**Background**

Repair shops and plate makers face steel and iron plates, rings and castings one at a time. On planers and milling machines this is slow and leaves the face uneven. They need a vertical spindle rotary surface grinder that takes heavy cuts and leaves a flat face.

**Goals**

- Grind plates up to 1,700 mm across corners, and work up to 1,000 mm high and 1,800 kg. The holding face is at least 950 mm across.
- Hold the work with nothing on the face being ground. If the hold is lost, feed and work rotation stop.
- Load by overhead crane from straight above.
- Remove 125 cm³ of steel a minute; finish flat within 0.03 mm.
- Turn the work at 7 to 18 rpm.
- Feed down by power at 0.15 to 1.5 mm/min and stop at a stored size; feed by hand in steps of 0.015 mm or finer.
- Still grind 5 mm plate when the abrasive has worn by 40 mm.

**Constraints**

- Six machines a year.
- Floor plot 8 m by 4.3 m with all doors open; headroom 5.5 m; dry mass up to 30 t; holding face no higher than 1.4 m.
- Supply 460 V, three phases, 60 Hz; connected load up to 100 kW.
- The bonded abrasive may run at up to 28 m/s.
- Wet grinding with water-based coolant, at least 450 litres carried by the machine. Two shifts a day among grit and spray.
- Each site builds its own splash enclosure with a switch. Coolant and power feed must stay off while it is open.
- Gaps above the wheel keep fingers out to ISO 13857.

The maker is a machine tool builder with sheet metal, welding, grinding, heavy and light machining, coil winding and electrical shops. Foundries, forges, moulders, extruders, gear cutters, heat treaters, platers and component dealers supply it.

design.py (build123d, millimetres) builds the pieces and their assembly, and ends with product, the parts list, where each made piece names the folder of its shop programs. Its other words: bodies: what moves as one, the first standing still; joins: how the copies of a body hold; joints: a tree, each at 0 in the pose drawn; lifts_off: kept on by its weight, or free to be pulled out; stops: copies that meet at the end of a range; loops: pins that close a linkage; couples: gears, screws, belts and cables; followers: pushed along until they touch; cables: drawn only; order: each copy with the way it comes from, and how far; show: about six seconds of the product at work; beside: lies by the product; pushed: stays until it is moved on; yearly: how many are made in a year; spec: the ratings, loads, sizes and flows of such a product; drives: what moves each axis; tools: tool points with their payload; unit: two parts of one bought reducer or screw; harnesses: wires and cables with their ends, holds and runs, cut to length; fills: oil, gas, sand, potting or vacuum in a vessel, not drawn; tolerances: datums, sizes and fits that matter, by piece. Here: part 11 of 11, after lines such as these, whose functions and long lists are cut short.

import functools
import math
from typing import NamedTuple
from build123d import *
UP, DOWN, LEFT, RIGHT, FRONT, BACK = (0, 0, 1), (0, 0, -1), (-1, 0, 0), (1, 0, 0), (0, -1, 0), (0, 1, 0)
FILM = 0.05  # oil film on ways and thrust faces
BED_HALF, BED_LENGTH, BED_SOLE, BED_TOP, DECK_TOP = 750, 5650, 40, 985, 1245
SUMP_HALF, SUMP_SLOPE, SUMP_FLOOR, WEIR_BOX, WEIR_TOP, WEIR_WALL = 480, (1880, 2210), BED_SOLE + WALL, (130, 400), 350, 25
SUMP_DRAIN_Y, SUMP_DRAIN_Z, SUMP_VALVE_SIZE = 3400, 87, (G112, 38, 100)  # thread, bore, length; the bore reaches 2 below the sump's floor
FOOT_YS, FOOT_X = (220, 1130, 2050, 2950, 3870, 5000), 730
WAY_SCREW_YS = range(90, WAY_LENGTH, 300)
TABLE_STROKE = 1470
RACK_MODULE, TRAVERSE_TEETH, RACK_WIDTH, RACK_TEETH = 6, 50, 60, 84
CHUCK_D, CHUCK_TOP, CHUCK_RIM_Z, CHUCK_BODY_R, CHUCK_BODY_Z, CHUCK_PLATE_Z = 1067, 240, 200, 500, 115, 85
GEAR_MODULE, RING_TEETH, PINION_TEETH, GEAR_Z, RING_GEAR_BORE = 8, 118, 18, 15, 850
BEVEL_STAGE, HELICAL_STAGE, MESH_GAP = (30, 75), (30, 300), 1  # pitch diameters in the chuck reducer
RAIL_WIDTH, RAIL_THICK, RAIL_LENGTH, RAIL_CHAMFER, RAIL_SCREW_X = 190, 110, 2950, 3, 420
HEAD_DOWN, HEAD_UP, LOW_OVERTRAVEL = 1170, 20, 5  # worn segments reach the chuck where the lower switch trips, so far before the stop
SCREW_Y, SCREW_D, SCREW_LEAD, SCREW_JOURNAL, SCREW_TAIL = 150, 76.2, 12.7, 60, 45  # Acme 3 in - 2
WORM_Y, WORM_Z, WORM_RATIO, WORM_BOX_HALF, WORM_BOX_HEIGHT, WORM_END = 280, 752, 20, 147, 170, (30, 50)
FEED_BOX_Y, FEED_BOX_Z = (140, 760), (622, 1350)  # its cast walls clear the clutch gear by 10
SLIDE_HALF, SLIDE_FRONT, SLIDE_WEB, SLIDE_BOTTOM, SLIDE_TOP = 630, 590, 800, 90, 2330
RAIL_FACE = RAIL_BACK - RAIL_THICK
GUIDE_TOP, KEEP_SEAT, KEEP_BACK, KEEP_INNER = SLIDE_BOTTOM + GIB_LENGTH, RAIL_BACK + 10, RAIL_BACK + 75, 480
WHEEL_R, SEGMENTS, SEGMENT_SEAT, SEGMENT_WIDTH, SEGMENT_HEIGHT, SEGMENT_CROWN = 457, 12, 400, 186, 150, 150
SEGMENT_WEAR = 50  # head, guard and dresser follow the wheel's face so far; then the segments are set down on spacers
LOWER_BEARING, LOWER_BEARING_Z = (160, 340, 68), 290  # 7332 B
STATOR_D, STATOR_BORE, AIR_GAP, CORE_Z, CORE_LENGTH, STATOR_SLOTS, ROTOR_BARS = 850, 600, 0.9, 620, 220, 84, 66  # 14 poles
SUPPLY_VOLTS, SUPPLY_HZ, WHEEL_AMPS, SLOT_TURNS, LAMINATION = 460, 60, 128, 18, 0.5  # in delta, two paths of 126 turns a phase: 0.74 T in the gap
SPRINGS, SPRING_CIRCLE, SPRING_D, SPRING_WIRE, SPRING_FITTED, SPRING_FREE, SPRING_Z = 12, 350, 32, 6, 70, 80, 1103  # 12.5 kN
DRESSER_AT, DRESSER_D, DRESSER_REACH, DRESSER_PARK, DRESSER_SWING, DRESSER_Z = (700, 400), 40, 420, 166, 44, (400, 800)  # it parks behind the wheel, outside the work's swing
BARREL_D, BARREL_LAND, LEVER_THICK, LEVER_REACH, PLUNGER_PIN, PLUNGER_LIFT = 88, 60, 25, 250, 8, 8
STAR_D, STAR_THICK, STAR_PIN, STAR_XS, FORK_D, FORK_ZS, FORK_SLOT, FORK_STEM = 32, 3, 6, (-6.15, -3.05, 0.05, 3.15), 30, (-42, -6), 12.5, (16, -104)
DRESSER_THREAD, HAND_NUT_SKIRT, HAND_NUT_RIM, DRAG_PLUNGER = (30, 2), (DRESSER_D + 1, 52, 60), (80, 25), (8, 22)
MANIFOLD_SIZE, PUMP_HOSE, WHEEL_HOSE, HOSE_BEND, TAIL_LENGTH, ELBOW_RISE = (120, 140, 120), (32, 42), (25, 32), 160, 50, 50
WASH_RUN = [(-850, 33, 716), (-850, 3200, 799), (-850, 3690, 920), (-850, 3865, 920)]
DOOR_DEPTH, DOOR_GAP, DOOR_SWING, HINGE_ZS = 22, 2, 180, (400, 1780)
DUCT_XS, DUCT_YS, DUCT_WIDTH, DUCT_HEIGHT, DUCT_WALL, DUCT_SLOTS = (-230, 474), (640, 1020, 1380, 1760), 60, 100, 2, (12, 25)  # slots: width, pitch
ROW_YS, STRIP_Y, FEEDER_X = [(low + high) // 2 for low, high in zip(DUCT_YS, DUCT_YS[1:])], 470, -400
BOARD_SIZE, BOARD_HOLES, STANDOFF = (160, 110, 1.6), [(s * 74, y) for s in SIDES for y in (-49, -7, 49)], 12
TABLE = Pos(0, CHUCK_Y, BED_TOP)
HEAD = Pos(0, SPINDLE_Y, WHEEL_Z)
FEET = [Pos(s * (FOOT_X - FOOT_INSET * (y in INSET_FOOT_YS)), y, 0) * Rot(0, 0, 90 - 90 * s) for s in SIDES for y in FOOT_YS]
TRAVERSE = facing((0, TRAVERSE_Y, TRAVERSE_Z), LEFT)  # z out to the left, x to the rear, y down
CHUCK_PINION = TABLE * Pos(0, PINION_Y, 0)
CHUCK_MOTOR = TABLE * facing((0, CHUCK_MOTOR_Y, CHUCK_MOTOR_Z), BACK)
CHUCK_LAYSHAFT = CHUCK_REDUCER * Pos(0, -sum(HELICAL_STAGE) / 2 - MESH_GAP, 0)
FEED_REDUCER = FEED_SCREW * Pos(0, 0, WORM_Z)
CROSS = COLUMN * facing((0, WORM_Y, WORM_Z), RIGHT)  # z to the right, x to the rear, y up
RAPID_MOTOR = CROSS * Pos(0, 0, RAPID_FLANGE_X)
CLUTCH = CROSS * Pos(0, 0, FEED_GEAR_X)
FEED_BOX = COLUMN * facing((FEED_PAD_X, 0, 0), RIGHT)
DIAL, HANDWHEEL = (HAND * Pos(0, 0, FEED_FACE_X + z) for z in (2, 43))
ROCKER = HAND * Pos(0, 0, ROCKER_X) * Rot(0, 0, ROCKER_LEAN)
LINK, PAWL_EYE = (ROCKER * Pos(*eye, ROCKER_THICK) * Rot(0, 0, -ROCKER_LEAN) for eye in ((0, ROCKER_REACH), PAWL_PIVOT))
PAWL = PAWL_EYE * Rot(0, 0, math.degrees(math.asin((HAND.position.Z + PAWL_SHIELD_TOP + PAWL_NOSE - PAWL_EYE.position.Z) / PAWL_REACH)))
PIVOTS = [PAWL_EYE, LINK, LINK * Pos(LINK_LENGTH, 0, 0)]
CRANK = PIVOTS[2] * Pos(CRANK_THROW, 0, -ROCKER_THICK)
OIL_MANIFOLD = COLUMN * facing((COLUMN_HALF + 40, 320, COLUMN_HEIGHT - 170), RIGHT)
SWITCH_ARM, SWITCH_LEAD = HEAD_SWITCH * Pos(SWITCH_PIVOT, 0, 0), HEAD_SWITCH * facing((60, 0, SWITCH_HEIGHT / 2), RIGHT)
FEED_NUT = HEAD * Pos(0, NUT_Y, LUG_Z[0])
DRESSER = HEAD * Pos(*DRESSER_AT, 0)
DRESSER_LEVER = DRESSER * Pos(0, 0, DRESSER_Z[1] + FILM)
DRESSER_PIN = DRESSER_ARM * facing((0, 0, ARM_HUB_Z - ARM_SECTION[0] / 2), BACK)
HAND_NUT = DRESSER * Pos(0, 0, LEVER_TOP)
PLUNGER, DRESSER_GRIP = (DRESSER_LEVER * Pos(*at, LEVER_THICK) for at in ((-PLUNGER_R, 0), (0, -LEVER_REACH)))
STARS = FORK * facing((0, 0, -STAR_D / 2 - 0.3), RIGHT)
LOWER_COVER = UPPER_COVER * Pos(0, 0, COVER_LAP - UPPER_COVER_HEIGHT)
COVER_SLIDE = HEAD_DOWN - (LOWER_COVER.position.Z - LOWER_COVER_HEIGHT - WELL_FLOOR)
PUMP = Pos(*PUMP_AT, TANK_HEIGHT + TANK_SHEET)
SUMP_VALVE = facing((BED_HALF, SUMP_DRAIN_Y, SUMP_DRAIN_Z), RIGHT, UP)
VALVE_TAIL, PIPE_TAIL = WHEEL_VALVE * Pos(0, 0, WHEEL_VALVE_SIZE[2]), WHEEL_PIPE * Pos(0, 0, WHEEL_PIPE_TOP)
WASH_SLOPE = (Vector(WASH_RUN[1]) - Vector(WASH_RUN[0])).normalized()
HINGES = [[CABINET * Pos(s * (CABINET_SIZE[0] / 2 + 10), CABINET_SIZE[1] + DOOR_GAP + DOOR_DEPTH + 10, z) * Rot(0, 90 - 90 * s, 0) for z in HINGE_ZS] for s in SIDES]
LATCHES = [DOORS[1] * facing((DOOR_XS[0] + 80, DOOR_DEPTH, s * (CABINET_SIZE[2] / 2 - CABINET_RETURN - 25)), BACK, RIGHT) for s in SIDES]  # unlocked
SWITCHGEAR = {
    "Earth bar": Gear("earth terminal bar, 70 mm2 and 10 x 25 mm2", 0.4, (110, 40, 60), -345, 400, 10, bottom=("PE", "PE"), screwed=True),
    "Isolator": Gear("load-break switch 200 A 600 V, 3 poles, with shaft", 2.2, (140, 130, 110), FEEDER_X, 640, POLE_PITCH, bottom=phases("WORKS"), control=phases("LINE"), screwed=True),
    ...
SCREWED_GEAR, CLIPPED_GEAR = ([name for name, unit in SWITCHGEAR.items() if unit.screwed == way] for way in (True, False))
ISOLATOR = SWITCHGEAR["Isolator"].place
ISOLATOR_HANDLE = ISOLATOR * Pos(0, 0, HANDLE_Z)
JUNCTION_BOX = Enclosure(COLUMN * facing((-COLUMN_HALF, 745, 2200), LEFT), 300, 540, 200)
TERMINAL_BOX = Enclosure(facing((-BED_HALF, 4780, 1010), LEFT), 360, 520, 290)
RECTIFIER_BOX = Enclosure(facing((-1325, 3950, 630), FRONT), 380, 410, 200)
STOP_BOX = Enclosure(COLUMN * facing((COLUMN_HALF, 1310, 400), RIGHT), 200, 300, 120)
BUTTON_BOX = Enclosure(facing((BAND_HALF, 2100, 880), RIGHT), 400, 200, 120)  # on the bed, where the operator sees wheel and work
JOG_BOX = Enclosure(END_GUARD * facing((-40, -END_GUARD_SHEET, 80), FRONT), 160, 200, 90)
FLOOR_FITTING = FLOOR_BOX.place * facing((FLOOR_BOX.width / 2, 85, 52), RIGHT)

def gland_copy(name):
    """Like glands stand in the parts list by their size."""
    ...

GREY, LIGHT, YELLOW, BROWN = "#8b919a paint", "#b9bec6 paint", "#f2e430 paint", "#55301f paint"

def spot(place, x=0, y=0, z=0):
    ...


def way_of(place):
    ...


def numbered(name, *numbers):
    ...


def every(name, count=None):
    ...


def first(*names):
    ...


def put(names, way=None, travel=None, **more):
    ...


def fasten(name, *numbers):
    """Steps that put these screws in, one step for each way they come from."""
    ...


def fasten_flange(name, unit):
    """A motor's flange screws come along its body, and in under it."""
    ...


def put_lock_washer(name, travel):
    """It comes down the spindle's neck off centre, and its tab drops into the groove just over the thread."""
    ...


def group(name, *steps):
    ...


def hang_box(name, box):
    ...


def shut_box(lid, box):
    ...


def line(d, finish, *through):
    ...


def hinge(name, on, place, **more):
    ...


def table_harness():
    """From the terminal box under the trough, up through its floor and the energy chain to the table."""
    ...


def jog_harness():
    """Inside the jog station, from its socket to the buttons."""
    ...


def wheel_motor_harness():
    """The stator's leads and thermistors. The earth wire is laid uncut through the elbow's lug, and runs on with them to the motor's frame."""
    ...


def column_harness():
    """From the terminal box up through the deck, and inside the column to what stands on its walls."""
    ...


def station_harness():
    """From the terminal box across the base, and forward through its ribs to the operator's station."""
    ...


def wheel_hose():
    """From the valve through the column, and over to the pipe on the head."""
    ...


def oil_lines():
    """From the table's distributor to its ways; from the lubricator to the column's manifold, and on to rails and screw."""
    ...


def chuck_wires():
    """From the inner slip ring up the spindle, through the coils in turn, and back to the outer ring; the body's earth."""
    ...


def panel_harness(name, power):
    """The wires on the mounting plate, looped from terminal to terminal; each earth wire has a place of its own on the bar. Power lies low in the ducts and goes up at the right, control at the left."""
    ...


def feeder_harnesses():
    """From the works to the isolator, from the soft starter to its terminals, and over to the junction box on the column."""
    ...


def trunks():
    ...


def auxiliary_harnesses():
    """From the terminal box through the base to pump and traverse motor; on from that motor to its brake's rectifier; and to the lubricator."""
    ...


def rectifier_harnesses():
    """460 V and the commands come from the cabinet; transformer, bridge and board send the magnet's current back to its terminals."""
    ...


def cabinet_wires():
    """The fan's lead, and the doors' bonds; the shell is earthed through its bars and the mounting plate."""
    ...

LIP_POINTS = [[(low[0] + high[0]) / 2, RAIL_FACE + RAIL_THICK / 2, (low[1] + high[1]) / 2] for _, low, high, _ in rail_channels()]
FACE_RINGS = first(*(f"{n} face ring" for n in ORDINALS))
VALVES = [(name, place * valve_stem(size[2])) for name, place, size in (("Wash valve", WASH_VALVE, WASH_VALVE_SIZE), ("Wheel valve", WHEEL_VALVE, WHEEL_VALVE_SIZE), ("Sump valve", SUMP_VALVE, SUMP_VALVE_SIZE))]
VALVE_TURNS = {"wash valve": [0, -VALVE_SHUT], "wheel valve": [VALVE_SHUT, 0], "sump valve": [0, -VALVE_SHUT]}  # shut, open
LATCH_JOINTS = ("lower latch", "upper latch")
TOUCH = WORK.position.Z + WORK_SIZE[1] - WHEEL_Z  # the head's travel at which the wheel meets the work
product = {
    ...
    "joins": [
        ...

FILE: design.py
        *(["Chuck potting-1", piece, "glue"] for piece in first("Chuck winding", "Chuck body")),
        ["Stator winding-1", "Stator core-1", "glue"],  # varnished
        *([seal, "Table-1", "glue"] for seal in every("Cover end seal", 2)),
        ["Dresser key-1", "Dresser lever-1", "glue"],  # retaining compound
        *([bar, ring, "solder"] for bar in every("Rotor bar", ROTOR_BARS) for ring in every("Rotor end ring", 2)),  # silver solder
        ["Workpiece-1", "Chuck body-1", "rests"],
        *([f"Segment clamp-{n + 1}", f"Wheel segment-{(n + k) % SEGMENTS + 1}", "clamp"] for n in range(SEGMENTS) for k in (0, 1)),
        *([stay, "Wash pipe-1", "clamp"] for stay in every("Pipe stay", 2)),
        *([saddle, f"{name}-1", "clamp"] for saddle, name in zip(every("Pipe saddle", 4), ("Long wall conduit", "Short wall conduit", "Wheel coolant pipe", "Wheel coolant pipe"))),
        *(["Base-1", wedge, "rests"] for wedge in every("Levelling wedge", len(FEET))),
        *([clip, "Pump hose-1", "clamp"] for clip in every("Hose clip", 2)),
        *([tail, "Pump hose-1", "press"] for tail in first("Pump tail", "Inlet elbow")),
        *([clip, "Return hose-1", "clamp"] for clip in every("Return hose clip", 2)),
        *([stub, "Return hose-1", "press"] for stub in every("Return pipe", 2)), ["Return pipe-2", "Base-1", "glue"],  # epoxy
        ["Tank lid-1", "Tank wall-1", "rests"], ["Tank lid-1", "Tank back-1", "rests"], ["Tank screen-1", "Tank floor-1", "rests"],
        # MIG fillet welds.
        *([*first(a, b), "weld"] for a, b in (
            ("Wheel guard band", "Wheel guard deck"), ("Wheel guard band", "Wheel guard hoop"), ("Wheel guard collar", "Wheel guard deck"),
            ("Tank floor", "Tank wall"), ("Tank floor", "Tank back"), ("Tank wall", "Tank back"),
            ("Tank wall", "Pump plate"), ("Tank back", "Pump plate"), ("Tank floor", "Tank baffle"), ("Tank back", "Tank baffle"), ("Tank back", "Screen guide"), ("Tank back", "Return pipe"), ("Pinion cover", "Pinion cover wall"),
            ("Nozzle pipe", "Wheel coolant pipe"), ("Cabinet plinth", "Cabinet end"), ("Cabinet shell", "Cabinet end"), ("Cabinet shell", "Cabinet roof"), ("Door strip", "Cabinet door"))),
        ["Tank baffle-1", "Screen guide-2", "weld"], ["Weld post-3", "Cabinet door-1", "weld"], ["Weld post-4", "Latch door-1", "weld"],
        *([piece, "Cabinet shell-1", "weld"] for piece in every("Hinge frame leaf", 4) + every("Weld post", 2) + every("Panel bar", 2)),
        *([f"Hinge door leaf-{n}", "Cabinet door-1" if n < 3 else "Latch door-1", "weld"] for n in range(1, 5)),
    ],
    "joints": [
        # Only their weight keeps the table on its ways, the chuck on its ring bearing and the dresser on its bracket.
        {"name": "table", "type": "slide", "on": "frame", "moves": "table", "at": spot(TABLE), "axis": BACK, "range": [0, TABLE_STROKE], "lifts_off": True},
        hinge("traverse pinion", "frame", TRAVERSE),
        hinge("chuck", "table", TABLE, lifts_off=True),
        hinge("chuck pinion", "table", CHUCK_PINION),
        hinge("chuck layshaft", "table", CHUCK_LAYSHAFT),
        hinge("chuck motor", "table", CHUCK_MOTOR),
        *(hinge(name.lower(), "frame", stem, range=VALVE_TURNS[name.lower()], holds_by=first(f"{name} body", f"{name} lever")) for name, stem in VALVES),
        {"name": "head", "type": "slide", "on": "frame", "moves": "head", "at": spot(FEED_NUT), "axis": UP, "range": [-HEAD_DOWN, HEAD_UP]},
        hinge("spindle", "head", HEAD * Pos(0, 0, LOWER_BEARING_Z)),
        hinge("feed screw", "frame", FEED_REDUCER),
        hinge("cross shaft", "frame", CROSS),
        hinge("handwheel", "frame", HANDWHEEL, holds_by="hand"),
        hinge("clutch gear", "frame", CLUTCH),
        hinge("feed crank", "frame", CRANK),
        hinge("feed link", "feed crank", PIVOTS[2]),
        hinge("feed rocker", "frame", ROCKER),
        hinge("feed pawl", "feed rocker", PAWL, range=[-10, 5]),
        hinge("switch lever", "frame", SWITCH_ARM, range=[-45, 0]),
        hinge("dresser", "head", DRESSER * Pos(0, 0, DRESSER_Z[0]), range=[0, DRESSER_SWING], holds_by=first("Plunger pin", "Dresser bracket"), after={"dresser lock": PLUNGER_LIFT},
              lifts_off=True),
        {"name": "dresser feed", "type": "slide", "on": "dresser", "moves": "dresser feed", "at": spot(DRESSER_LEVER), "axis": UP, "range": [0, SEGMENT_WEAR]},
        hinge("dresser nut", "dresser", HAND_NUT, lifts_off=True, holds_by=first("Drag spring plunger", "Dresser shaft")),
        {"name": "dresser lock", "type": "slide", "on": "dresser", "moves": "dresser lock", "at": spot(PLUNGER), "axis": UP, "range": [0, PLUNGER_LIFT]},
        *(hinge(f"dresser cutter {n}", "dresser feed", STARS * Pos(0, 0, x + STAR_THICK / 2)) for n, x in enumerate(STAR_XS, 1)),
        {"name": "lower cover", "type": "slide", "on": "head", "moves": "lower cover", "at": spot(LOWER_COVER), "axis": UP, "range": [0, COVER_SLIDE]},
        hinge("left door", "frame", HINGES[0][0], range=[-DOOR_SWING, 0], holds_by="hand", after={"right door": -90}),
        hinge("right door", "frame", HINGES[1][0], range=[-DOOR_SWING, 0], holds_by="hand"),
        *(hinge(name, "right door", latch, range=[0, 90], holds_by=[f"Latch housing-{n}", f"Latch spindle-{n}"]) for n, (name, latch) in enumerate(zip(LATCH_JOINTS, LATCHES), 1)),
        hinge("isolator handle", "right door", ISOLATOR_HANDLE, range=[-90, 0], holds_by=first("Handle bezel", "Isolator handle")),
        hinge("isolator", "frame", ISOLATOR * Pos(0, 0, SWITCHGEAR["Isolator"].size[2]), range=[-90, 0]),
    ],
    "stops": [
        {"joint": "table", "at": 0, "between": ["Table-1", "Table buffer-1"]},
        {"joint": "table", "at": TABLE_STROKE, "between": ["Table-1", "Table buffer-2"]},
        *({"joint": name.lower(), "at": limit, "between": first(f"{name} lever", f"{name} body")} for name, _ in VALVES for limit in VALVE_TURNS[name.lower()]),
        {"joint": "head", "at": -HEAD_DOWN, "between": ["Head-1", "Stop block-3"]},
        {"joint": "head", "at": HEAD_UP, "between": ["Head-1", "Top bracket-1"]},
        *({"joint": "dresser", "at": limit, "between": ["Dresser lever-1", "Dresser stop pin-1"]} for limit in (0, DRESSER_SWING)),
        *({"joint": "dresser feed", "at": limit, "between": first("Dresser shaft", "Dresser key")} for limit in (0, SEGMENT_WEAR)),
        *({"joint": "lower cover", "at": limit, "between": first("Cover guide screw", "Upper slide cover")} for limit in (0, COVER_SLIDE)),
        {"joint": "left door", "at": -DOOR_SWING, "between": ["Hinge door leaf-1", "Hinge frame leaf-1"]},
        {"joint": "right door", "at": -DOOR_SWING, "between": ["Hinge door leaf-3", "Hinge frame leaf-3"]},
    ],
    "couples": [
        {"follows": "traverse pinion", "drive": "table", "ratio": 360 / (math.pi * RACK_MODULE * TRAVERSE_TEETH), "between": ["Traverse pinion-1", "Rack-1"]},
        {"follows": "chuck pinion", "drive": "chuck", "ratio": -RING_TEETH / PINION_TEETH, "between": ["Chuck pinion-1", "Ring gear-1"]},
        {"follows": "chuck layshaft", "drive": "chuck pinion", "ratio": -HELICAL_STAGE[1] / HELICAL_STAGE[0], "between": ["Chuck reducer layshaft-1", "Chuck reducer output-1"], "unit": True},
        {"follows": "chuck motor", "drive": "chuck layshaft", "ratio": BEVEL_STAGE[1] / BEVEL_STAGE[0], "between": ["Chuck reducer input-1", "Chuck reducer layshaft-1"], "unit": True},
        {"follows": "feed screw", "drive": "head", "ratio": -360 / SCREW_LEAD, "between": ["Feed screw-1", "Feed nut-1"]},
        {"follows": "cross shaft", "drive": "feed screw", "ratio": WORM_RATIO, "between": ["Feed reducer input-1", "Feed reducer output-1"], "unit": True},
        {"follows": "clutch gear", "drive": "handwheel", "ratio": -1, "between": ["Clutch gear-1", "Hand gear-1"]},
        {"follows": "dresser nut", "drive": "dresser feed", "ratio": -360 / DRESSER_THREAD[1], "between": first("Dresser hand nut", "Dresser shaft")},
    ],
    "loops": [{"between": ["feed link", "feed rocker"], "at": spot(LINK), "axis": RIGHT}],
    "followers": [{"joint": "lower cover", "between": ["Lower slide cover-1", "Base-1"], "toward": -1},
                  {"joint": "feed pawl", "between": first("Feed pawl", "Feed ratchet", "Pawl shield"), "toward": -1},
                  {"joint": "switch lever", "between": first("Head switch lever", "Head dog"), "toward": 1},
                  {"joint": "isolator", "between": first("Isolator shaft", "Isolator handle"), "pushed": True}],
    "drives": [
        {"joint": "spindle", "by": ["Stator core-1", "Rotor core-1"], "rated": 1390, "peak": 2800, "speed": 514 * 6, "brake": False},
        # 21.8 N m x 25 x 118 / 18 x 0.92, up to 10.7 rpm; from there to 18 rpm the power stays the same.
        {"joint": "chuck", "by": ["Chuck motor case-1", "Chuck motor shaft-1"], "rated": 3290, "peak": 4930, "speed": 64, "brake": False},
        # 12 N m x 200 x 0.82 on a pitch radius of 0.15 m.
        {"joint": "table", "by": ["Traverse gearmotor case-1", "Traverse gearmotor output-1"], "rated": 13000, "peak": 20000, "speed": 68, "brake": True},
        # 33 N m x 20 x 0.8 on a self-locking screw whose efficiency is 0.31.
        {"joint": "head", "by": ["Rapid motor case-1", "Rapid motor shaft-1"], "rated": 80000, "peak": 150000, "speed": 9.2, "brake": False},
        {"joint": "feed crank", "by": ["Feed motor case-1", "Feed motor shaft-1"], "rated": 3, "peak": 9, "speed": 160 * 6, "brake": False},
    ],
    "tools": [{"on": "Chuck body-1", "at": spot(TABLE, z=CHUCK_TOP), "payload_kg": 2000},
              {"on": "Wheel segment-10", "at": spot(HEAD, y=-(WHEEL_R + SEGMENT_SEAT) / 2), "payload_kg": 0}],
    # Supplies: 460 V three-phase, 150 A, from the works to the isolator; 24 V DC, 20 A, from the cabinet's power supply; 110 V DC, 8 A, from the rectifier box.
    # Wheel motor (128 A) and its thermistors: fuses, line contactor, soft starter, Wheel feeder, junction box, Wheel motor harness.
    # Rapid motor (6.5 A): breaker, reversing contactor, Power trunk, Column harness.
    # Chuck motor (7 A): breaker, inverter, Power trunk, Table harness.
    # Traverse gearmotor (3 A) and pump (1.6 A): breakers, contactors, Power trunk, Pump and traverse harness; the brake: Traverse brake harness.
    # Chuck coils: breaker, Rectifier harness, transformer, bridge, board, back to the cabinet, Power trunk, Table harness, slip rings.
    # Feed motor (24 V, 3.5 A), feed clutch (1.3 A), encoder, head switch, top sensor, ammeter and rear stop: controller, Signal trunk, Column harness.
    # Button station: controller, Signal trunk, Station harness. SET SIZE stores the encoder's reading, and the feed stops there at each load.
    # Table sensors and jog station: controller, Signal trunk, Table harness. Lubricator (1.7 A): controller, Signal trunk. Fan (0.5 A): Cabinet fan harness.
    # Each stop button drops the safety relay until it is reset: drive contactor, the inverter's torque and feed motor at once, the line contactor when the wheel is braked.
    # The switch of the water guards, which are fitted on site, goes to the terminals of GUARD SHUT: without it, coolant and power feed stay off.
    # The controller stops chuck and feed when MAGNET OK, WHEEL OK or CHUCK OK is lost. The lines below are oil hoses and pipes.
    "cables": [
        line(14, "#3a2a22 rubber", ("head", spot(HEAD, -612, 790, SLIDE_TOP), UP), ("head", spot(HEAD, -580, 720, SLIDE_TOP + 210), (0.5, -0.85, 0)), ("head", spot(HEAD, -530, 620, SLIDE_TOP), DOWN)),
        line(14, "#3a2a22 rubber", ("head", spot(HEAD, -140, 825, SLIDE_TOP), UP), ("head", spot(HEAD, -30, 825, SLIDE_TOP + 310), RIGHT), ("head", spot(HEAD, 100, 825, SLIDE_TOP), DOWN)),
        line(16, "#8b919a rubber", ("frame", spot(OIL_MANIFOLD, -32, -40, 15), DOWN), ("frame", spot(FEED_BOX, 420, FEED_BOX_Z[1], 30), DOWN)),
        line(6, "steel", ("frame", spot(OIL_MANIFOLD, 32, -40, 15), DOWN), ("frame", spot(FEED_BOX, 480, FEED_BOX_Z[1], 30), DOWN)),
        line(12, GREY, ("head", spot(HEAD, SLIDE_HALF - 8, RAIL_FACE, GUIDE_TOP + 125), BACK), ("head", spot(HEAD, SLIDE_HALF - 8, KEEP_BACK - 10, GUIDE_TOP + 125), BACK),
             *(("head", spot(HEAD, SLIDE_HALF - 8, KEEP_BACK + 30, GUIDE_TOP + z), DOWN) for z in (85, -300)), ("head", spot(HEAD, SLIDE_HALF - 8, KEEP_BACK, GUIDE_TOP - 340), FRONT)),
    ],
    "harnesses": [table_harness(), jog_harness(), column_harness(), station_harness(), wheel_motor_harness(), *chuck_wires(), wheel_hose(), *oil_lines(),
                  panel_harness("Panel power", True), panel_harness("Panel control", False), *feeder_harnesses(), *trunks(), *auxiliary_harnesses(), *rectifier_harnesses(), *cabinet_wires()],
    "order": [
        put("Base"),
        *(put(every("Levelling wedge", len(FEET))[k:k + len(FOOT_YS)], way, 200) for k, way in ((0, LEFT), (len(FOOT_YS), RIGHT))),
        put("Flat way", UP, 50), *fasten("Flat way screw"), put("Vee way", UP, 50), *fasten("Vee way screw"), put(every("Way cap", 2 * len(WAY_SCREW_YS)), UP, 10),
        put(every("Stop block", 2), UP, 50), *fasten("Table stop screw"), put("Table buffer-1", BACK, 20), put("Table buffer-2", FRONT, 20),
        put("Traverse bush-1", LEFT, 100), put("Traverse seal-1", LEFT, 20), put("Traverse pinion", UP, 600),
        group("traverse shaft", put("Traverse shaft"), put("Traverse pinion key", BACK, 20)),
        put("@traverse shaft", LEFT, 900), *fasten("Traverse set screw"), put("Traverse seal-2", LEFT, 400), put("Traverse bush-2", LEFT, 400), put("Gearmotor key", BACK, 20),
        put(first("Traverse gearmotor case", "Traverse gearmotor output"), LEFT, 200), *fasten("Gearmotor screw"), put(every("Grease nipple", 2), UP, 20),
        put("Pinion guard", UP, 320), *fasten("Pinion guard screw"),
        group("sensors", put("Sensor bracket"), put(every("Table limit sensor", 2), UP, 50), put(every("Sensor nut", 2), DOWN, 40)), put("@sensors", UP, 30), *fasten("Sensor bracket screw"),
        put("Cable tray", UP, 30), *fasten("Tray screw"), put("Cable clamp-2", UP, 40), *fasten("Tray clamp screw"), put("Main gland-1", UP, 20), put("Oil drain plug-2", LEFT, 20),
        put(first("Long wall conduit", "Short wall conduit"), LEFT, 180), put(numbered("Pipe saddle", 1, 2), LEFT, 80), *fasten("Saddle screw", 1, 2, 3, 4),

        group("table",
              put("Table"), put(every("Gallery plug", 1), LEFT, 15), put("Gallery plug-2", RIGHT, 15), put([*every("Oil fitting", 2), "Oil drain plug-1"], DOWN, 20),
              put("Oil distributor", DOWN, 180), *fasten("Distributor screw"), put("Hub gland", path=[[180, 0, 0], [0, 0, -120]]),
              group("brush gear", put("Brush block"), put(every("Brush holder", 3), UP, 15), put(every("Brush spring", 3), UP, 40), put(every("Carbon brush", 3), UP, 25)),
              put("@brush gear", UP, 400), put(every("Brush block washer", 2), UP, 10), *fasten("Brush block screw"), put(first("Chuck seal", "Pinion seal"), UP, 300),
              put("Chuck bush", UP, 300), put("Ring bearing", UP, 150), *fasten("Ring bearing screw"),
              put("Rack", DOWN, 50), *fasten("Rack screw"), put(every("Table dog", 2), DOWN, 20), *fasten("Dog screw"),
              put(first("Chuck reducer case", "Chuck reducer output", "Chuck reducer layshaft", "Chuck reducer input"), FRONT, 860), *fasten("Chuck reducer screw"),
              put([*every("Dowel", 3), "Diamond pin-1"], DOWN, 45), put("Box cable clamp", UP, 380),
              put(first("Energy chain", "Cable clamp"), DOWN, 40), *fasten("Chain end screw"), *fasten("Table clamp screw"),
              group("chuck pinion", put("Chuck pinion"), put("Chuck pinion key", BACK, 20)), put("@chuck pinion", UP, 400),
              group("pinion cover", put("Pinion cover"), put("Pinion cover wall", UP, 10)),
              put(every("Cover end seal", 2), UP, 100), put("Pinion cover gasket", UP, 100), put("@pinion cover", UP, 100), *fasten("Pinion cover screw"), put("Dipstick", UP, 50),
              group("line shaft", put("Line shaft"), put(every("Line shaft key", 2), RIGHT, 20), put("Jaw coupling-1", FRONT, 40), put("Jaw coupling-2", BACK, 40)),
              put("@line shaft", FRONT, 400), put("Motor plate", FRONT, 150), *fasten("Motor plate screw"),
              put(first("Chuck motor case", "Chuck motor shaft"), FRONT, 200), *fasten_flange("Chuck motor screw", CHUCK_MOTOR), *fasten("Line shaft set screw"),
              put(every("Guard arm", 2), FRONT, 120), put(every("Arm block", 2), FRONT, 400), *fasten("Arm block set screw"),
              put("End guard", FRONT, 30), *fasten("End guard screw"), *hang_box("Jog station box", JOG_BOX), *shut_box("Jog station lid", JOG_BOX),
              put(first("Left apron", "Right apron"), FRONT, 30), *fasten("Apron screw")),
        put("@table", UP, 600), put(every("Chain anchor screw"), path=[[0, 0, 200], [0, -2000, 0]]),
        put([*every("Flat wiper", 2), *every("Vee wiper", 2)], UP, 100), put([*every("Flat wiper plate", 2), *every("Vee wiper plate", 2)], UP, 100), *fasten("Wiper screw"),
        *hang_box("Terminal box", TERMINAL_BOX), put("Lubricator", UP, 30), *fasten("Lubricator screw"),
        put([*every("Terminal strip", 2), "Auxiliary terminals-1"], LEFT, 300), *fasten("Terminal strip screw"), put(["Main gland-2", gland_copy("Auxiliary")], LEFT, 20),
        put("Drive lid", UP, 50), *fasten("Drive lid screw"),
        group("chuck",
              put("Chuck body"), put(FACE_RINGS, UP, 40), put("Chuck skirt", UP, 70), *fasten("Skirt screw"), put("Chuck winding", DOWN, 100), put("Chuck potting", in_place="poured"), *fasten("Chuck earth screw"),
              group("chuck plate", put("Chuck plate"), put("Chuck O-ring", UP, 10)), put("@chuck plate", DOWN, 30), *fasten("Chuck plate screw"), *fasten("Chuck rim screw"),
              put("Ring gear", DOWN, 30), *fasten("Ring gear screw"), put("Chuck spindle", DOWN, 40), *fasten("Chuck spindle screw"),
              group("slip rings", put("Slip ring carrier"), put(first("Inner slip ring", "Outer slip ring", "Earth contact"), DOWN, 20), *fasten("Slip ring screw"), *fasten("Earth contact screw")),
              put("@slip rings", DOWN, 45), *fasten("Carrier screw")),
        put("@chuck", UP, 340), put("Chuck eye plug", UP, 40), put("Workpiece", UP, 30),

        put(every("Column stud", 3), UP, 100),
        group("column",
              put("Column"), put(every("Support bushing", 3), DOWN, 460), put("Head top sensor", FRONT, 40),
              put(every("Column rail", 2), FRONT, 50), *fasten("Rail screw"), put(every("Column dowel", 4), FRONT, 150),
              put("Oil manifold", RIGHT, 30), *fasten("Oil manifold screw"), put("Oil fitting-3", RIGHT, 15), put("Oil fitting-4", LEFT, 15),
              put("Screw bush", UP, 100), put("Stop block-3", FRONT, 400), *fasten("Head stop screw"),
              put(first("Feed reducer case", "Feed reducer output", "Feed reducer input"), FRONT, 500), *fasten("Feed reducer screw")),
        put("@column", UP, 600),
        *(put(f"{name}-{n}", path=[[0, 0, lift], [300 * v for v in way]]) for name, lift in (("Hexagon washer", 97), ("Column nut", 48)) for n, way in enumerate((LEFT, RIGHT, BACK), 1)),
        group("rapid shaft", put("Rapid shaft"), put(["Motor coupling key-1", "Line shaft key-3"], BACK, 20), put("Motor coupling", LEFT, 60), put("Worm coupling", RIGHT, 60),
              *fasten("Rapid coupling set screw", 1, 2, 3)),
        group("feed shaft", put("Feed shaft"), put(every("Feed key", 2), BACK, 20), put("Worm sleeve", LEFT, 60)),
        put("@rapid shaft", LEFT, 550), put("@feed shaft", RIGHT, 450), *fasten("Rapid coupling set screw", 4), *fasten("Cross shaft set screw"),
        put(first("Rapid motor case", "Rapid motor shaft"), LEFT, 100), *fasten_flange("Rapid motor screw", RAPID_MOTOR),
        group("feed screw",
              put("Feed screw"), put(first("Thrust bearing housing ring", "Thrust bearing shaft ring"), DOWN, 400), put("Feed screw key", RIGHT, 20), put("Feed nut", UP, 450)),
        put("@feed screw", UP, 2250),

        group("head",
              put("Head"),
              group("stator", put("Stator core"), put("Stator winding", in_place="wound")), put(numbered("Dowel", 8, 9), UP, 50), put("@stator", UP, 550), *fasten("Frame earth screw"),
              group("spindle", put("Spindle"), put(first("Lower bearing inner ring", "Lower bearing outer ring"), UP, 900), put_lock_washer("Lower", 820),
                    put("Lower locknut", UP, 820), put("Nose key", RIGHT, 30)),
              put("@spindle", DOWN, 900), put("Lower bearing cap", DOWN, 200), *fasten("Lower cap screw"), put("Rotor key-1", path=[[30, 0, 0], [0, 0, 500]]),
              group("rotor", put("Rotor core"), put(every("Rotor bar", ROTOR_BARS), UP, 260), put("Rotor end ring-1", DOWN, 30), put("Rotor end ring-2", UP, 30),
                    group("spider", put("Rotor spider"), put("Rotor key-2", RIGHT, 30)), put("@spider", DOWN, 280), put("Rotor fan", UP, 50), *fasten("Fan screw")),
              put("@rotor", UP, 580), put_lock_washer("Rotor", 320), put("Rotor locknut", UP, 320),
              put("Air baffle", UP, 220), *fasten("Air baffle screw"), put("End shield", UP, 150), *fasten("Shield screw"), put("Sleeve pin", UP, 40), put(every("Preload spring", SPRINGS), UP, 80), put("Preload sleeve", UP, 160),
              put(first("Upper bearing inner ring", "Upper bearing outer ring"), UP, 140), put("Upper lock washer", UP, 80), put("Upper locknut", UP, 80),
              put("Upper bearing cap", UP, 80), *fasten("Upper cap screw"), put("Grease nipple-3", FRONT, 20), put("Grease nipple-4", UP, 20),
              put(every("Slide pad", 2), FRONT, 30), *fasten("Pad screw"), *fasten("Slide plug screw"),
              put(every("Rail wiper", 2), DOWN, 20), put(every("Rail wiper plate", 2), DOWN, 20), *fasten("Rail wiper screw"),
              group("covers", put("Upper slide cover"), put("Lower slide cover", DOWN, 80), *fasten("Cover guide screw")), put("@covers", DOWN, 30), *fasten("Cover screw")),
        put("@head", UP, 3200), *fasten("Feed nut screw"),
        put("Left keep plate", LEFT, 200), put("Right keep plate", RIGHT, 200), *fasten("Keep screw"), put("Head dog", BACK, 20), *fasten("Head dog screw"),
        put(every("Gib stud", 3), UP, 40), put(numbered("Gib nut", 7, 8, 9), UP, 120), put(numbered("Gib nut", 1, 2, 3), UP, 80),
        put(every("Taper gib", 3), UP, 1800), put(numbered("Gib nut", 4, 5, 6), UP, 50),
        put(first("Top bearing inner ring", "Top bearing outer ring"), UP, 200), put("Top bearing circlip", UP, 160), put("Top bracket", UP, 200), *fasten("Top bracket screw"),
        put(first("Feed encoder case", "Feed encoder hub"), UP, 75), *fasten("Encoder screw"), *fasten("Encoder ring screw"),
        put([*numbered("Column dowel", 5, 6), "Oil fitting-5"], UP, 70),
        put("Lattice guard", UP, 30), *fasten("Lattice screw"),

        group("wheel pipe", put("Wheel coolant pipe"), put("Nozzle pipe", RIGHT, 20)),
        put("@wheel pipe", DOWN, 1000), put("Wheel pipe tail", UP, 20), put(numbered("Pipe saddle", 3, 4), RIGHT, 80), *fasten("Saddle screw", 5, 6, 7, 8),
        put("Wheel cover", DOWN, 220), put(every("Wheel cover screw"), DOWN, 300),
        put("Faceplate", DOWN, 150), put("Nose washer", DOWN, 60), put("Nose lock washer", DOWN, 40), put("Nose locknut", DOWN, 40), put(every("Hanger rod", 4), UP, 480), *fasten("Hanger screw"),
        group("wheel guard", put("Wheel guard deck"), put("Wheel guard collar", DOWN, 20), put("Wheel guard band", DOWN, 20), put("Wheel guard hoop", DOWN, 260)),
        put("@wheel guard", DOWN, 300), put(every("Hanger nut", 4), DOWN, 40),
        group("wheel", put("Segment holder"), put(every("Wheel segment", SEGMENTS), DOWN, 120), put(every("Segment clamp", SEGMENTS), DOWN, 150), *fasten("Clamp screw")),

        put("@wheel", DOWN, 250), put(every("Holder screw"), DOWN, 250), put(every("Segment spacer", SEGMENTS), BACK, 20), *fasten("Spacer screw"),
        group("dresser",
              put("Dresser shaft"), put("Dresser bracket-2", UP, 530), put("Dresser bracket-1", UP, 190), put("Dresser stop pin", UP, 30), put(numbered("Grease nipple", 5, 6), RIGHT, 20), put("Dresser key", RIGHT, 20),
              put("Dresser lever", UP, 130), put("Dresser hand nut", UP, 100), put("Drag spring plunger", RIGHT, 30), put(first("Plunger body", "Plunger pin"), UP, 40), put("Machine handle-2", UP, 30),
              put("Dresser arm", DOWN, 40), put("Dresser cross pin", way_of(DRESSER_PIN), 60),
              group("cutter fork", put("Cutter fork"), *(put(star, UP, 40) for star in every("Dresser cutter", len(STAR_XS))), put("Cutter pin", way_of(STARS), 40), put("Fork nut-1", DOWN, 70)),
              put("@cutter fork", UP, 60), put("Fork nut-2", DOWN, 30)),
        put("@dresser", RIGHT, 300), *fasten("Dresser screw"),
        put("Conduit body", LEFT, 30), *fasten("Conduit body screw"), put("Head conduit", DOWN, 40), put("Conduit coupling", DOWN, 20), put(every("Lead conduit fitting", 2), UP, 20),

        put(first("Head limit switch", "Head switch lever"), LEFT, 30), *fasten("Head switch screw"),
        put("Feed box", RIGHT, 300), *fasten("Feed box screw"), put(numbered("Dowel", 4, 5), RIGHT, 50), put("Feed bush-1", RIGHT, 300), put("Feed cable clamp-1", RIGHT, 250), *fasten("Feed clamp screw"),
        group("feed clutch", put(first("Feed clutch coil", "Feed clutch rotor", "Feed clutch armature")), put("Feed bush-4", RIGHT, 100), put("Feed bush-5", RIGHT, 40)),
        put("@feed clutch", RIGHT, 200), *fasten("Clutch coil screw"), put(every("Clutch rotor set screw"), UP, 60),
        group("feed motor", put(first("Feed motor case", "Feed motor shaft")), put("Feed crank", RIGHT, 30), *fasten("Crank set screw")), put("@feed motor", RIGHT, 250), *fasten("Feed motor screw"),
        *hang_box("Button station box", BUTTON_BOX), *hang_box("Stop station box", STOP_BOX), put([*map(gland_copy, ("Feed box", "Station", "Stop", "Hose"))], RIGHT, 20),
        put(gland_copy("Roof"), UP, 20), put(["Motor conduit fitting-1", *map(gland_copy, ("Switch", "Control", "Column"))], LEFT, 20),
        group("hand shaft", put("Hand shaft"), group("rocker", put("Feed rocker"), put("Feed bush-6", RIGHT, 30)), put("@rocker", LEFT, 60),
              put(every("Hand gear key", 2), BACK, 20), put("Feed ratchet", RIGHT, 260), put("Hand gear", RIGHT, 220), *fasten("Hand gear set screw")),
        put("@hand shaft", RIGHT, 300), put("Pawl shield", path=[[0, 0, 130], [150, 0, 0]]), *fasten("Pawl shield screw"),
        group("feed link", put("Feed link"), put(every("Link bush", 2), RIGHT, 20)),
        put("Feed pawl", path=[[0, 0, 30], [150, 0, 0]]), put("@feed link", RIGHT, 150), put(every("Shoulder screw", 3), RIGHT, 40), put("Clutch gear", RIGHT, 100), *fasten("Clutch gear screw"),
        *shut_box("Button station lid", BUTTON_BOX), *shut_box("Stop station lid", STOP_BOX),
        group("feed box lid", put("Feed box lid"), put(numbered("Feed bush", 2, 3), RIGHT, 30), put("Ammeter", RIGHT, 70), *fasten("Ammeter screw")),
        put("@feed box lid", RIGHT, 180), *fasten("Feed lid screw"), put(numbered("Dowel", 6, 7), RIGHT, 50),
        put("Feed dial", RIGHT, 120), *fasten("Dial set screw"), put("Feed key-3", BACK, 20), put("Handwheel", RIGHT, 80), *fasten("Handwheel set screw"), put("Machine handle", RIGHT, 30),

        group("tank",
              put("Tank floor"), group("tank back", put("Tank back"), put("Screen guide-1", LEFT, 20), put("Return pipe-1", RIGHT, 40)), put("@tank back", UP, 20),
              group("baffle", put("Tank baffle"), put("Screen guide-2", RIGHT, 20)), put("@baffle", UP, 230), put("Tank wall", UP, 230), put("Pump plate", UP, 20)),
        put("Return pipe-2", LEFT, 40), put(first("Sump valve body", "Sump valve lever"), RIGHT, 20),
        group("return hose", put("Return hose"), put("Return hose clip-1", RIGHT, 25), put("Return hose clip-2", LEFT, 25)), put("@return hose", LEFT, 35),
        put("@tank", LEFT, 200), put("Tank screen", UP, 230), put("Tank lid", UP, 20), put("Drain valve", LEFT, 40),
        put("Coolant pump", UP, 220), *fasten_flange("Pump screw", PUMP), put("Pump tail", FRONT, 20),
        group("wash pipe",
              put("Wash pipe"), put("Reducing socket", BACK, 30), put(first("Wash valve body", "Wash valve lever"), BACK, 20), put("Coolant manifold", BACK, 20),
              put("Inlet elbow", LEFT, 20), put(first("Wheel valve body", "Wheel valve lever"), UP, 20), put("Wheel valve tail", UP, 20),
              put("Pipe stay-2", -WASH_SLOPE, 3050), put("Pipe stay-1", -WASH_SLOPE, 1450)),
        put("@wash pipe", UP, 300), *fasten("Manifold screw"), *fasten("Stay screw"),
        group("pump hose", put("Pump hose"), put(every("Hose clip", 2), BACK, 35)), put("@pump hose", FRONT, 45),
        put("Rectifier arm", LEFT, 30), *fasten("Rectifier arm screw"),
        *hang_box("Junction box", JUNCTION_BOX), put("Power terminals", LEFT, 220), *fasten("Power strip screw"),
        put("Main conduit fitting", DOWN, 20), put("Conduit locknut", path=[[0, 0, 30], [-120, 0, 0]]),
        put("Feeder gland-3", BACK, 20), put("Locknut M50-3", path=[[0, -30, 0], [-170, 0, 0]]), put("Feeder clamp", LEFT, 20), *fasten("Feeder clamp screw"),
        *hang_box("Rectifier box", RECTIFIER_BOX),
        group("rectifier", put("Rectifier plate"), put(first("Chuck transformer", "Diode bridge"), FRONT, 20), *fasten("Transformer screw"), *fasten("Bridge screw"),
              put(every("Board standoff", len(BOARD_HOLES)), FRONT, 10), put("Chuck board", FRONT, 20), *fasten("Board screw")),
        put("@rectifier", FRONT, 210), *fasten("Chassis screw"), put("Small conduit fitting-2", DOWN, 20), put("Locknut M25-2", path=[[0, 0, 40], [0, -150, 0]]),
        put("Floor box", UP, 30), put("Brake rectifier", UP, 110), *fasten("Brake rectifier screw"), *fasten("Earth screw", 5), put("Floor conduit fitting", way_of(FLOOR_FITTING), 20),
        put("Locknut M32-1", path=[spot(Pos(FLOOR_FITTING.z_axis.direction * -40)), [0, 0, 90]]),
        put("Pump riser", UP, 30), put(["Riser coupling-1", "Motor conduit fitting-2"], LEFT, 20),
        put(numbered("Trunk conduit fitting", 3, 4), DOWN, 20), put(numbered("Locknut M40", 3, 4), path=[[0, 0, 30], [-100, 0, 0]]),

        group("cabinet",
              put("Cabinet shell"), put(every("Panel bar", 2), BACK, 500), put("Weld post-1", RIGHT, 50), put("Weld post-2", LEFT, 50),
              group("cabinet floor", put("Cabinet end"), put("Feeder gland-1", UP, 20), put("Locknut M50-1", DOWN, 20)), put("@cabinet floor", DOWN, 50),
              group("cabinet roof", put("Cabinet roof"), put("Feeder gland-2", UP, 20), put("Locknut M50-2", DOWN, 20)), put("@cabinet roof", UP, 50), put("Cabinet plinth", DOWN, 20),
              put(every("Hinge frame leaf", 4), BACK, 100)),
        put("@cabinet", LEFT, 100), *fasten("Earth screw", 1, 2),
        group("panel",
              put("Mounting plate"), put([*every("Mounting rail", len(ROW_YS)), *numbered("Terminal strip", 3, 4, 5), "Power terminals-2"], BACK, 20), *fasten("Panel rail screw"),
              put(first(*SCREWED_GEAR, "Isolator shaft"), BACK, 20), *fasten("Switchgear screw"),
              put(["Current transformer-1", "Link bar-5"], BACK, 200), *fasten("Current transformer screw"), put(numbered("Link bar", 1, 2, 3, 4, 6, 7, 8, 9), BACK, 200), *fasten("Link bar screw"),
              put(every("Cross duct", len(DUCT_YS)) + every("Upright duct", len(DUCT_XS)), BACK, 20), *fasten("Duct screw"), put(first(*CLIPPED_GEAR), BACK, 20),
              put("Comb busbar", UP, 20)),
        put("@panel", BACK, 520), *fasten("Panel screw"), put("Filter fan", LEFT, 90), put("Outlet filter", RIGHT, 30), *fasten("Vent screw"),
        put([*every("Trunk conduit fitting", 2), "Small conduit fitting-1"], path=[[60, 0, 0], [0, 250, 0]]),
        put([*numbered("Locknut M40", 1, 2), "Locknut M25-1"], path=[[-90, 0, 0], [0, 250, 0]]),
        put(every("Cross duct lid", len(DUCT_YS)) + every("Upright duct lid", len(DUCT_XS)), BACK, 420),
        group("plain door", put("Cabinet door"), put(["Door strip-1", "Weld post-3"], FRONT, 40), put(numbered("Hinge door leaf", 1, 2), BACK, 20), put("Door seal", FRONT, 30),
              *fasten("Earth screw", 3)),
        put("@plain door", BACK, 100), put(numbered("Hinge pin", 1, 2), UP, 90),
        group("latch door",
              put("Latch door"), put("Weld post-4", FRONT, 40), put(numbered("Hinge door leaf", 3, 4), BACK, 20), put("Latch door seal", FRONT, 30), *fasten("Earth screw", 4),
              *(put([f"Latch housing-{n}", f"Latch spindle-{n}"], BACK, 40) for n in (1, 2)), put(first("Handle bezel", "Isolator handle"), BACK, 40),
              put([*every("Locknut M20", 2), "Locknut M32-2"], FRONT, 40), put(every("Latch cam", 2), FRONT, 20), put(every("Cam washer", 2), FRONT, 20), *fasten("Cam screw")),
        put("@latch door", BACK, 100), put(numbered("Hinge pin", 3, 4), UP, 90),
        *shut_box("Junction box lid", JUNCTION_BOX), *shut_box("Terminal box lid", TERMINAL_BOX), *shut_box("Rectifier box lid", RECTIFIER_BOX),
        put("Floor box lid", UP, 30), *fasten("Box lid screw", 25, 26, 27, 28),
    ],
    "show": [
        {"move": {"table": TABLE_STROKE, "chuck": 90}, "seconds": 1.2},
        {"move": {"head": TOUCH + 0.1, "chuck": 270, "spindle": 720}, "seconds": 1.4},
        {"move": {"chuck": 630, "spindle": 2520}, "seconds": 1.8, "steady": True},
        {"move": {"head": 0, "chuck": 720, "spindle": 3240}, "seconds": 1.2},
        {"move": {"table": 0}, "seconds": 1},
    ],
    "tolerances": {
        # The guide lips are scraped against a gauge, so that the side gib starts in the middle of its travel.
        "Head": {"general": "ISO 2768-mK", "datums": [[-RAIL_SCREW_X, RAIL_FACE - FILM, LIP_POINTS[0][2]]], "features": [{"at": point, "place": 0.08, "ra": 0.8} for point in LIP_POINTS]},
        # Each pair is aligned and screwed tight; then the fitter reams the dowel holes through both.
        "together": [["Column", "Column rail"], ["Column", "Top bracket"], ["Table", "Rack"], ["Column", "Feed box"], ["Feed box", "Feed box lid"]],
    },
    "beside": ["Floor box-1", "Cabinet plinth-1"],  # on site, four M12 anchors hold the cabinet by its feet, and four M30 the base
    # The oil bath; water-based coolant, of which 35 l are under way while the pump runs.
    "fills": [{"in": "Table-1", "of": "mineral oil", "litres": 42}, {"in": "Base-1", "of": "water", "litres": 400}, {"in": "Tank floor-1", "of": "water", "litres": 110}],
    "spec": {
        "size": [6620, 3285, 4710],  # as it stands, with its cabinet and floor box
        "grams": 26_000_000,
        "volts": SUPPLY_VOLTS,
        "watts": 86000,
        "mates": [["Column-1", "IEC 132 B5 bell", spot(RAPID_MOTOR), LEFT], ["Motor plate-1", "IEC 112 B5 bell", spot(CHUCK_MOTOR), FRONT]],
        # 100 l/min from the pump's inlet to the wash pipe's mouth, and to the wheel's hose; the sump empties by its own head.
        "flows": [{"of": "water", "bar": bar, "in": inlet, "out": out, "open": {valve: VALVE_TURNS[valve][1]}, "shut": {valve: VALVE_TURNS[valve][0]}, "bore": clear}
                  for valve, bar, inlet, out, clear in (("wash valve", 1, spot(PUMP, z=-195), spot(Pos(Vector(WASH_RUN[0]) + WASH_SLOPE * 10)), 22),
                                                        ("wheel valve", 1, spot(PUMP, z=-195), spot(VALVE_TAIL, z=TAIL_LENGTH - 5), 16),
                                                        ("sump valve", 0.03, spot(SUMP_VALVE, z=SUMP_HALF - BED_HALF + 10), spot(SUMP_VALVE, z=SUMP_VALVE_SIZE[2] - 5), 35))],
        # At full power the wheel pulls with 3 kN and takes three times that to press down; the table's ways rub with 4.5 kN under full load.
        "work": [{"drive": "head", "by": "motor", "out": "head", "travel": HEAD_DOWN + HEAD_UP, "newtons": 9000, "rated": 80000},
                 {"drive": "table", "by": "motor", "out": "table", "travel": TABLE_STROKE, "newtons": 7500, "rated": 13000}],
        "loads": [{"on": "Chuck body-1", "newtons": 20000, "way": DOWN, "at": spot(TABLE, z=CHUCK_TOP)}, {"joint": "spindle", "newton_metres": 1390}],
    },
}
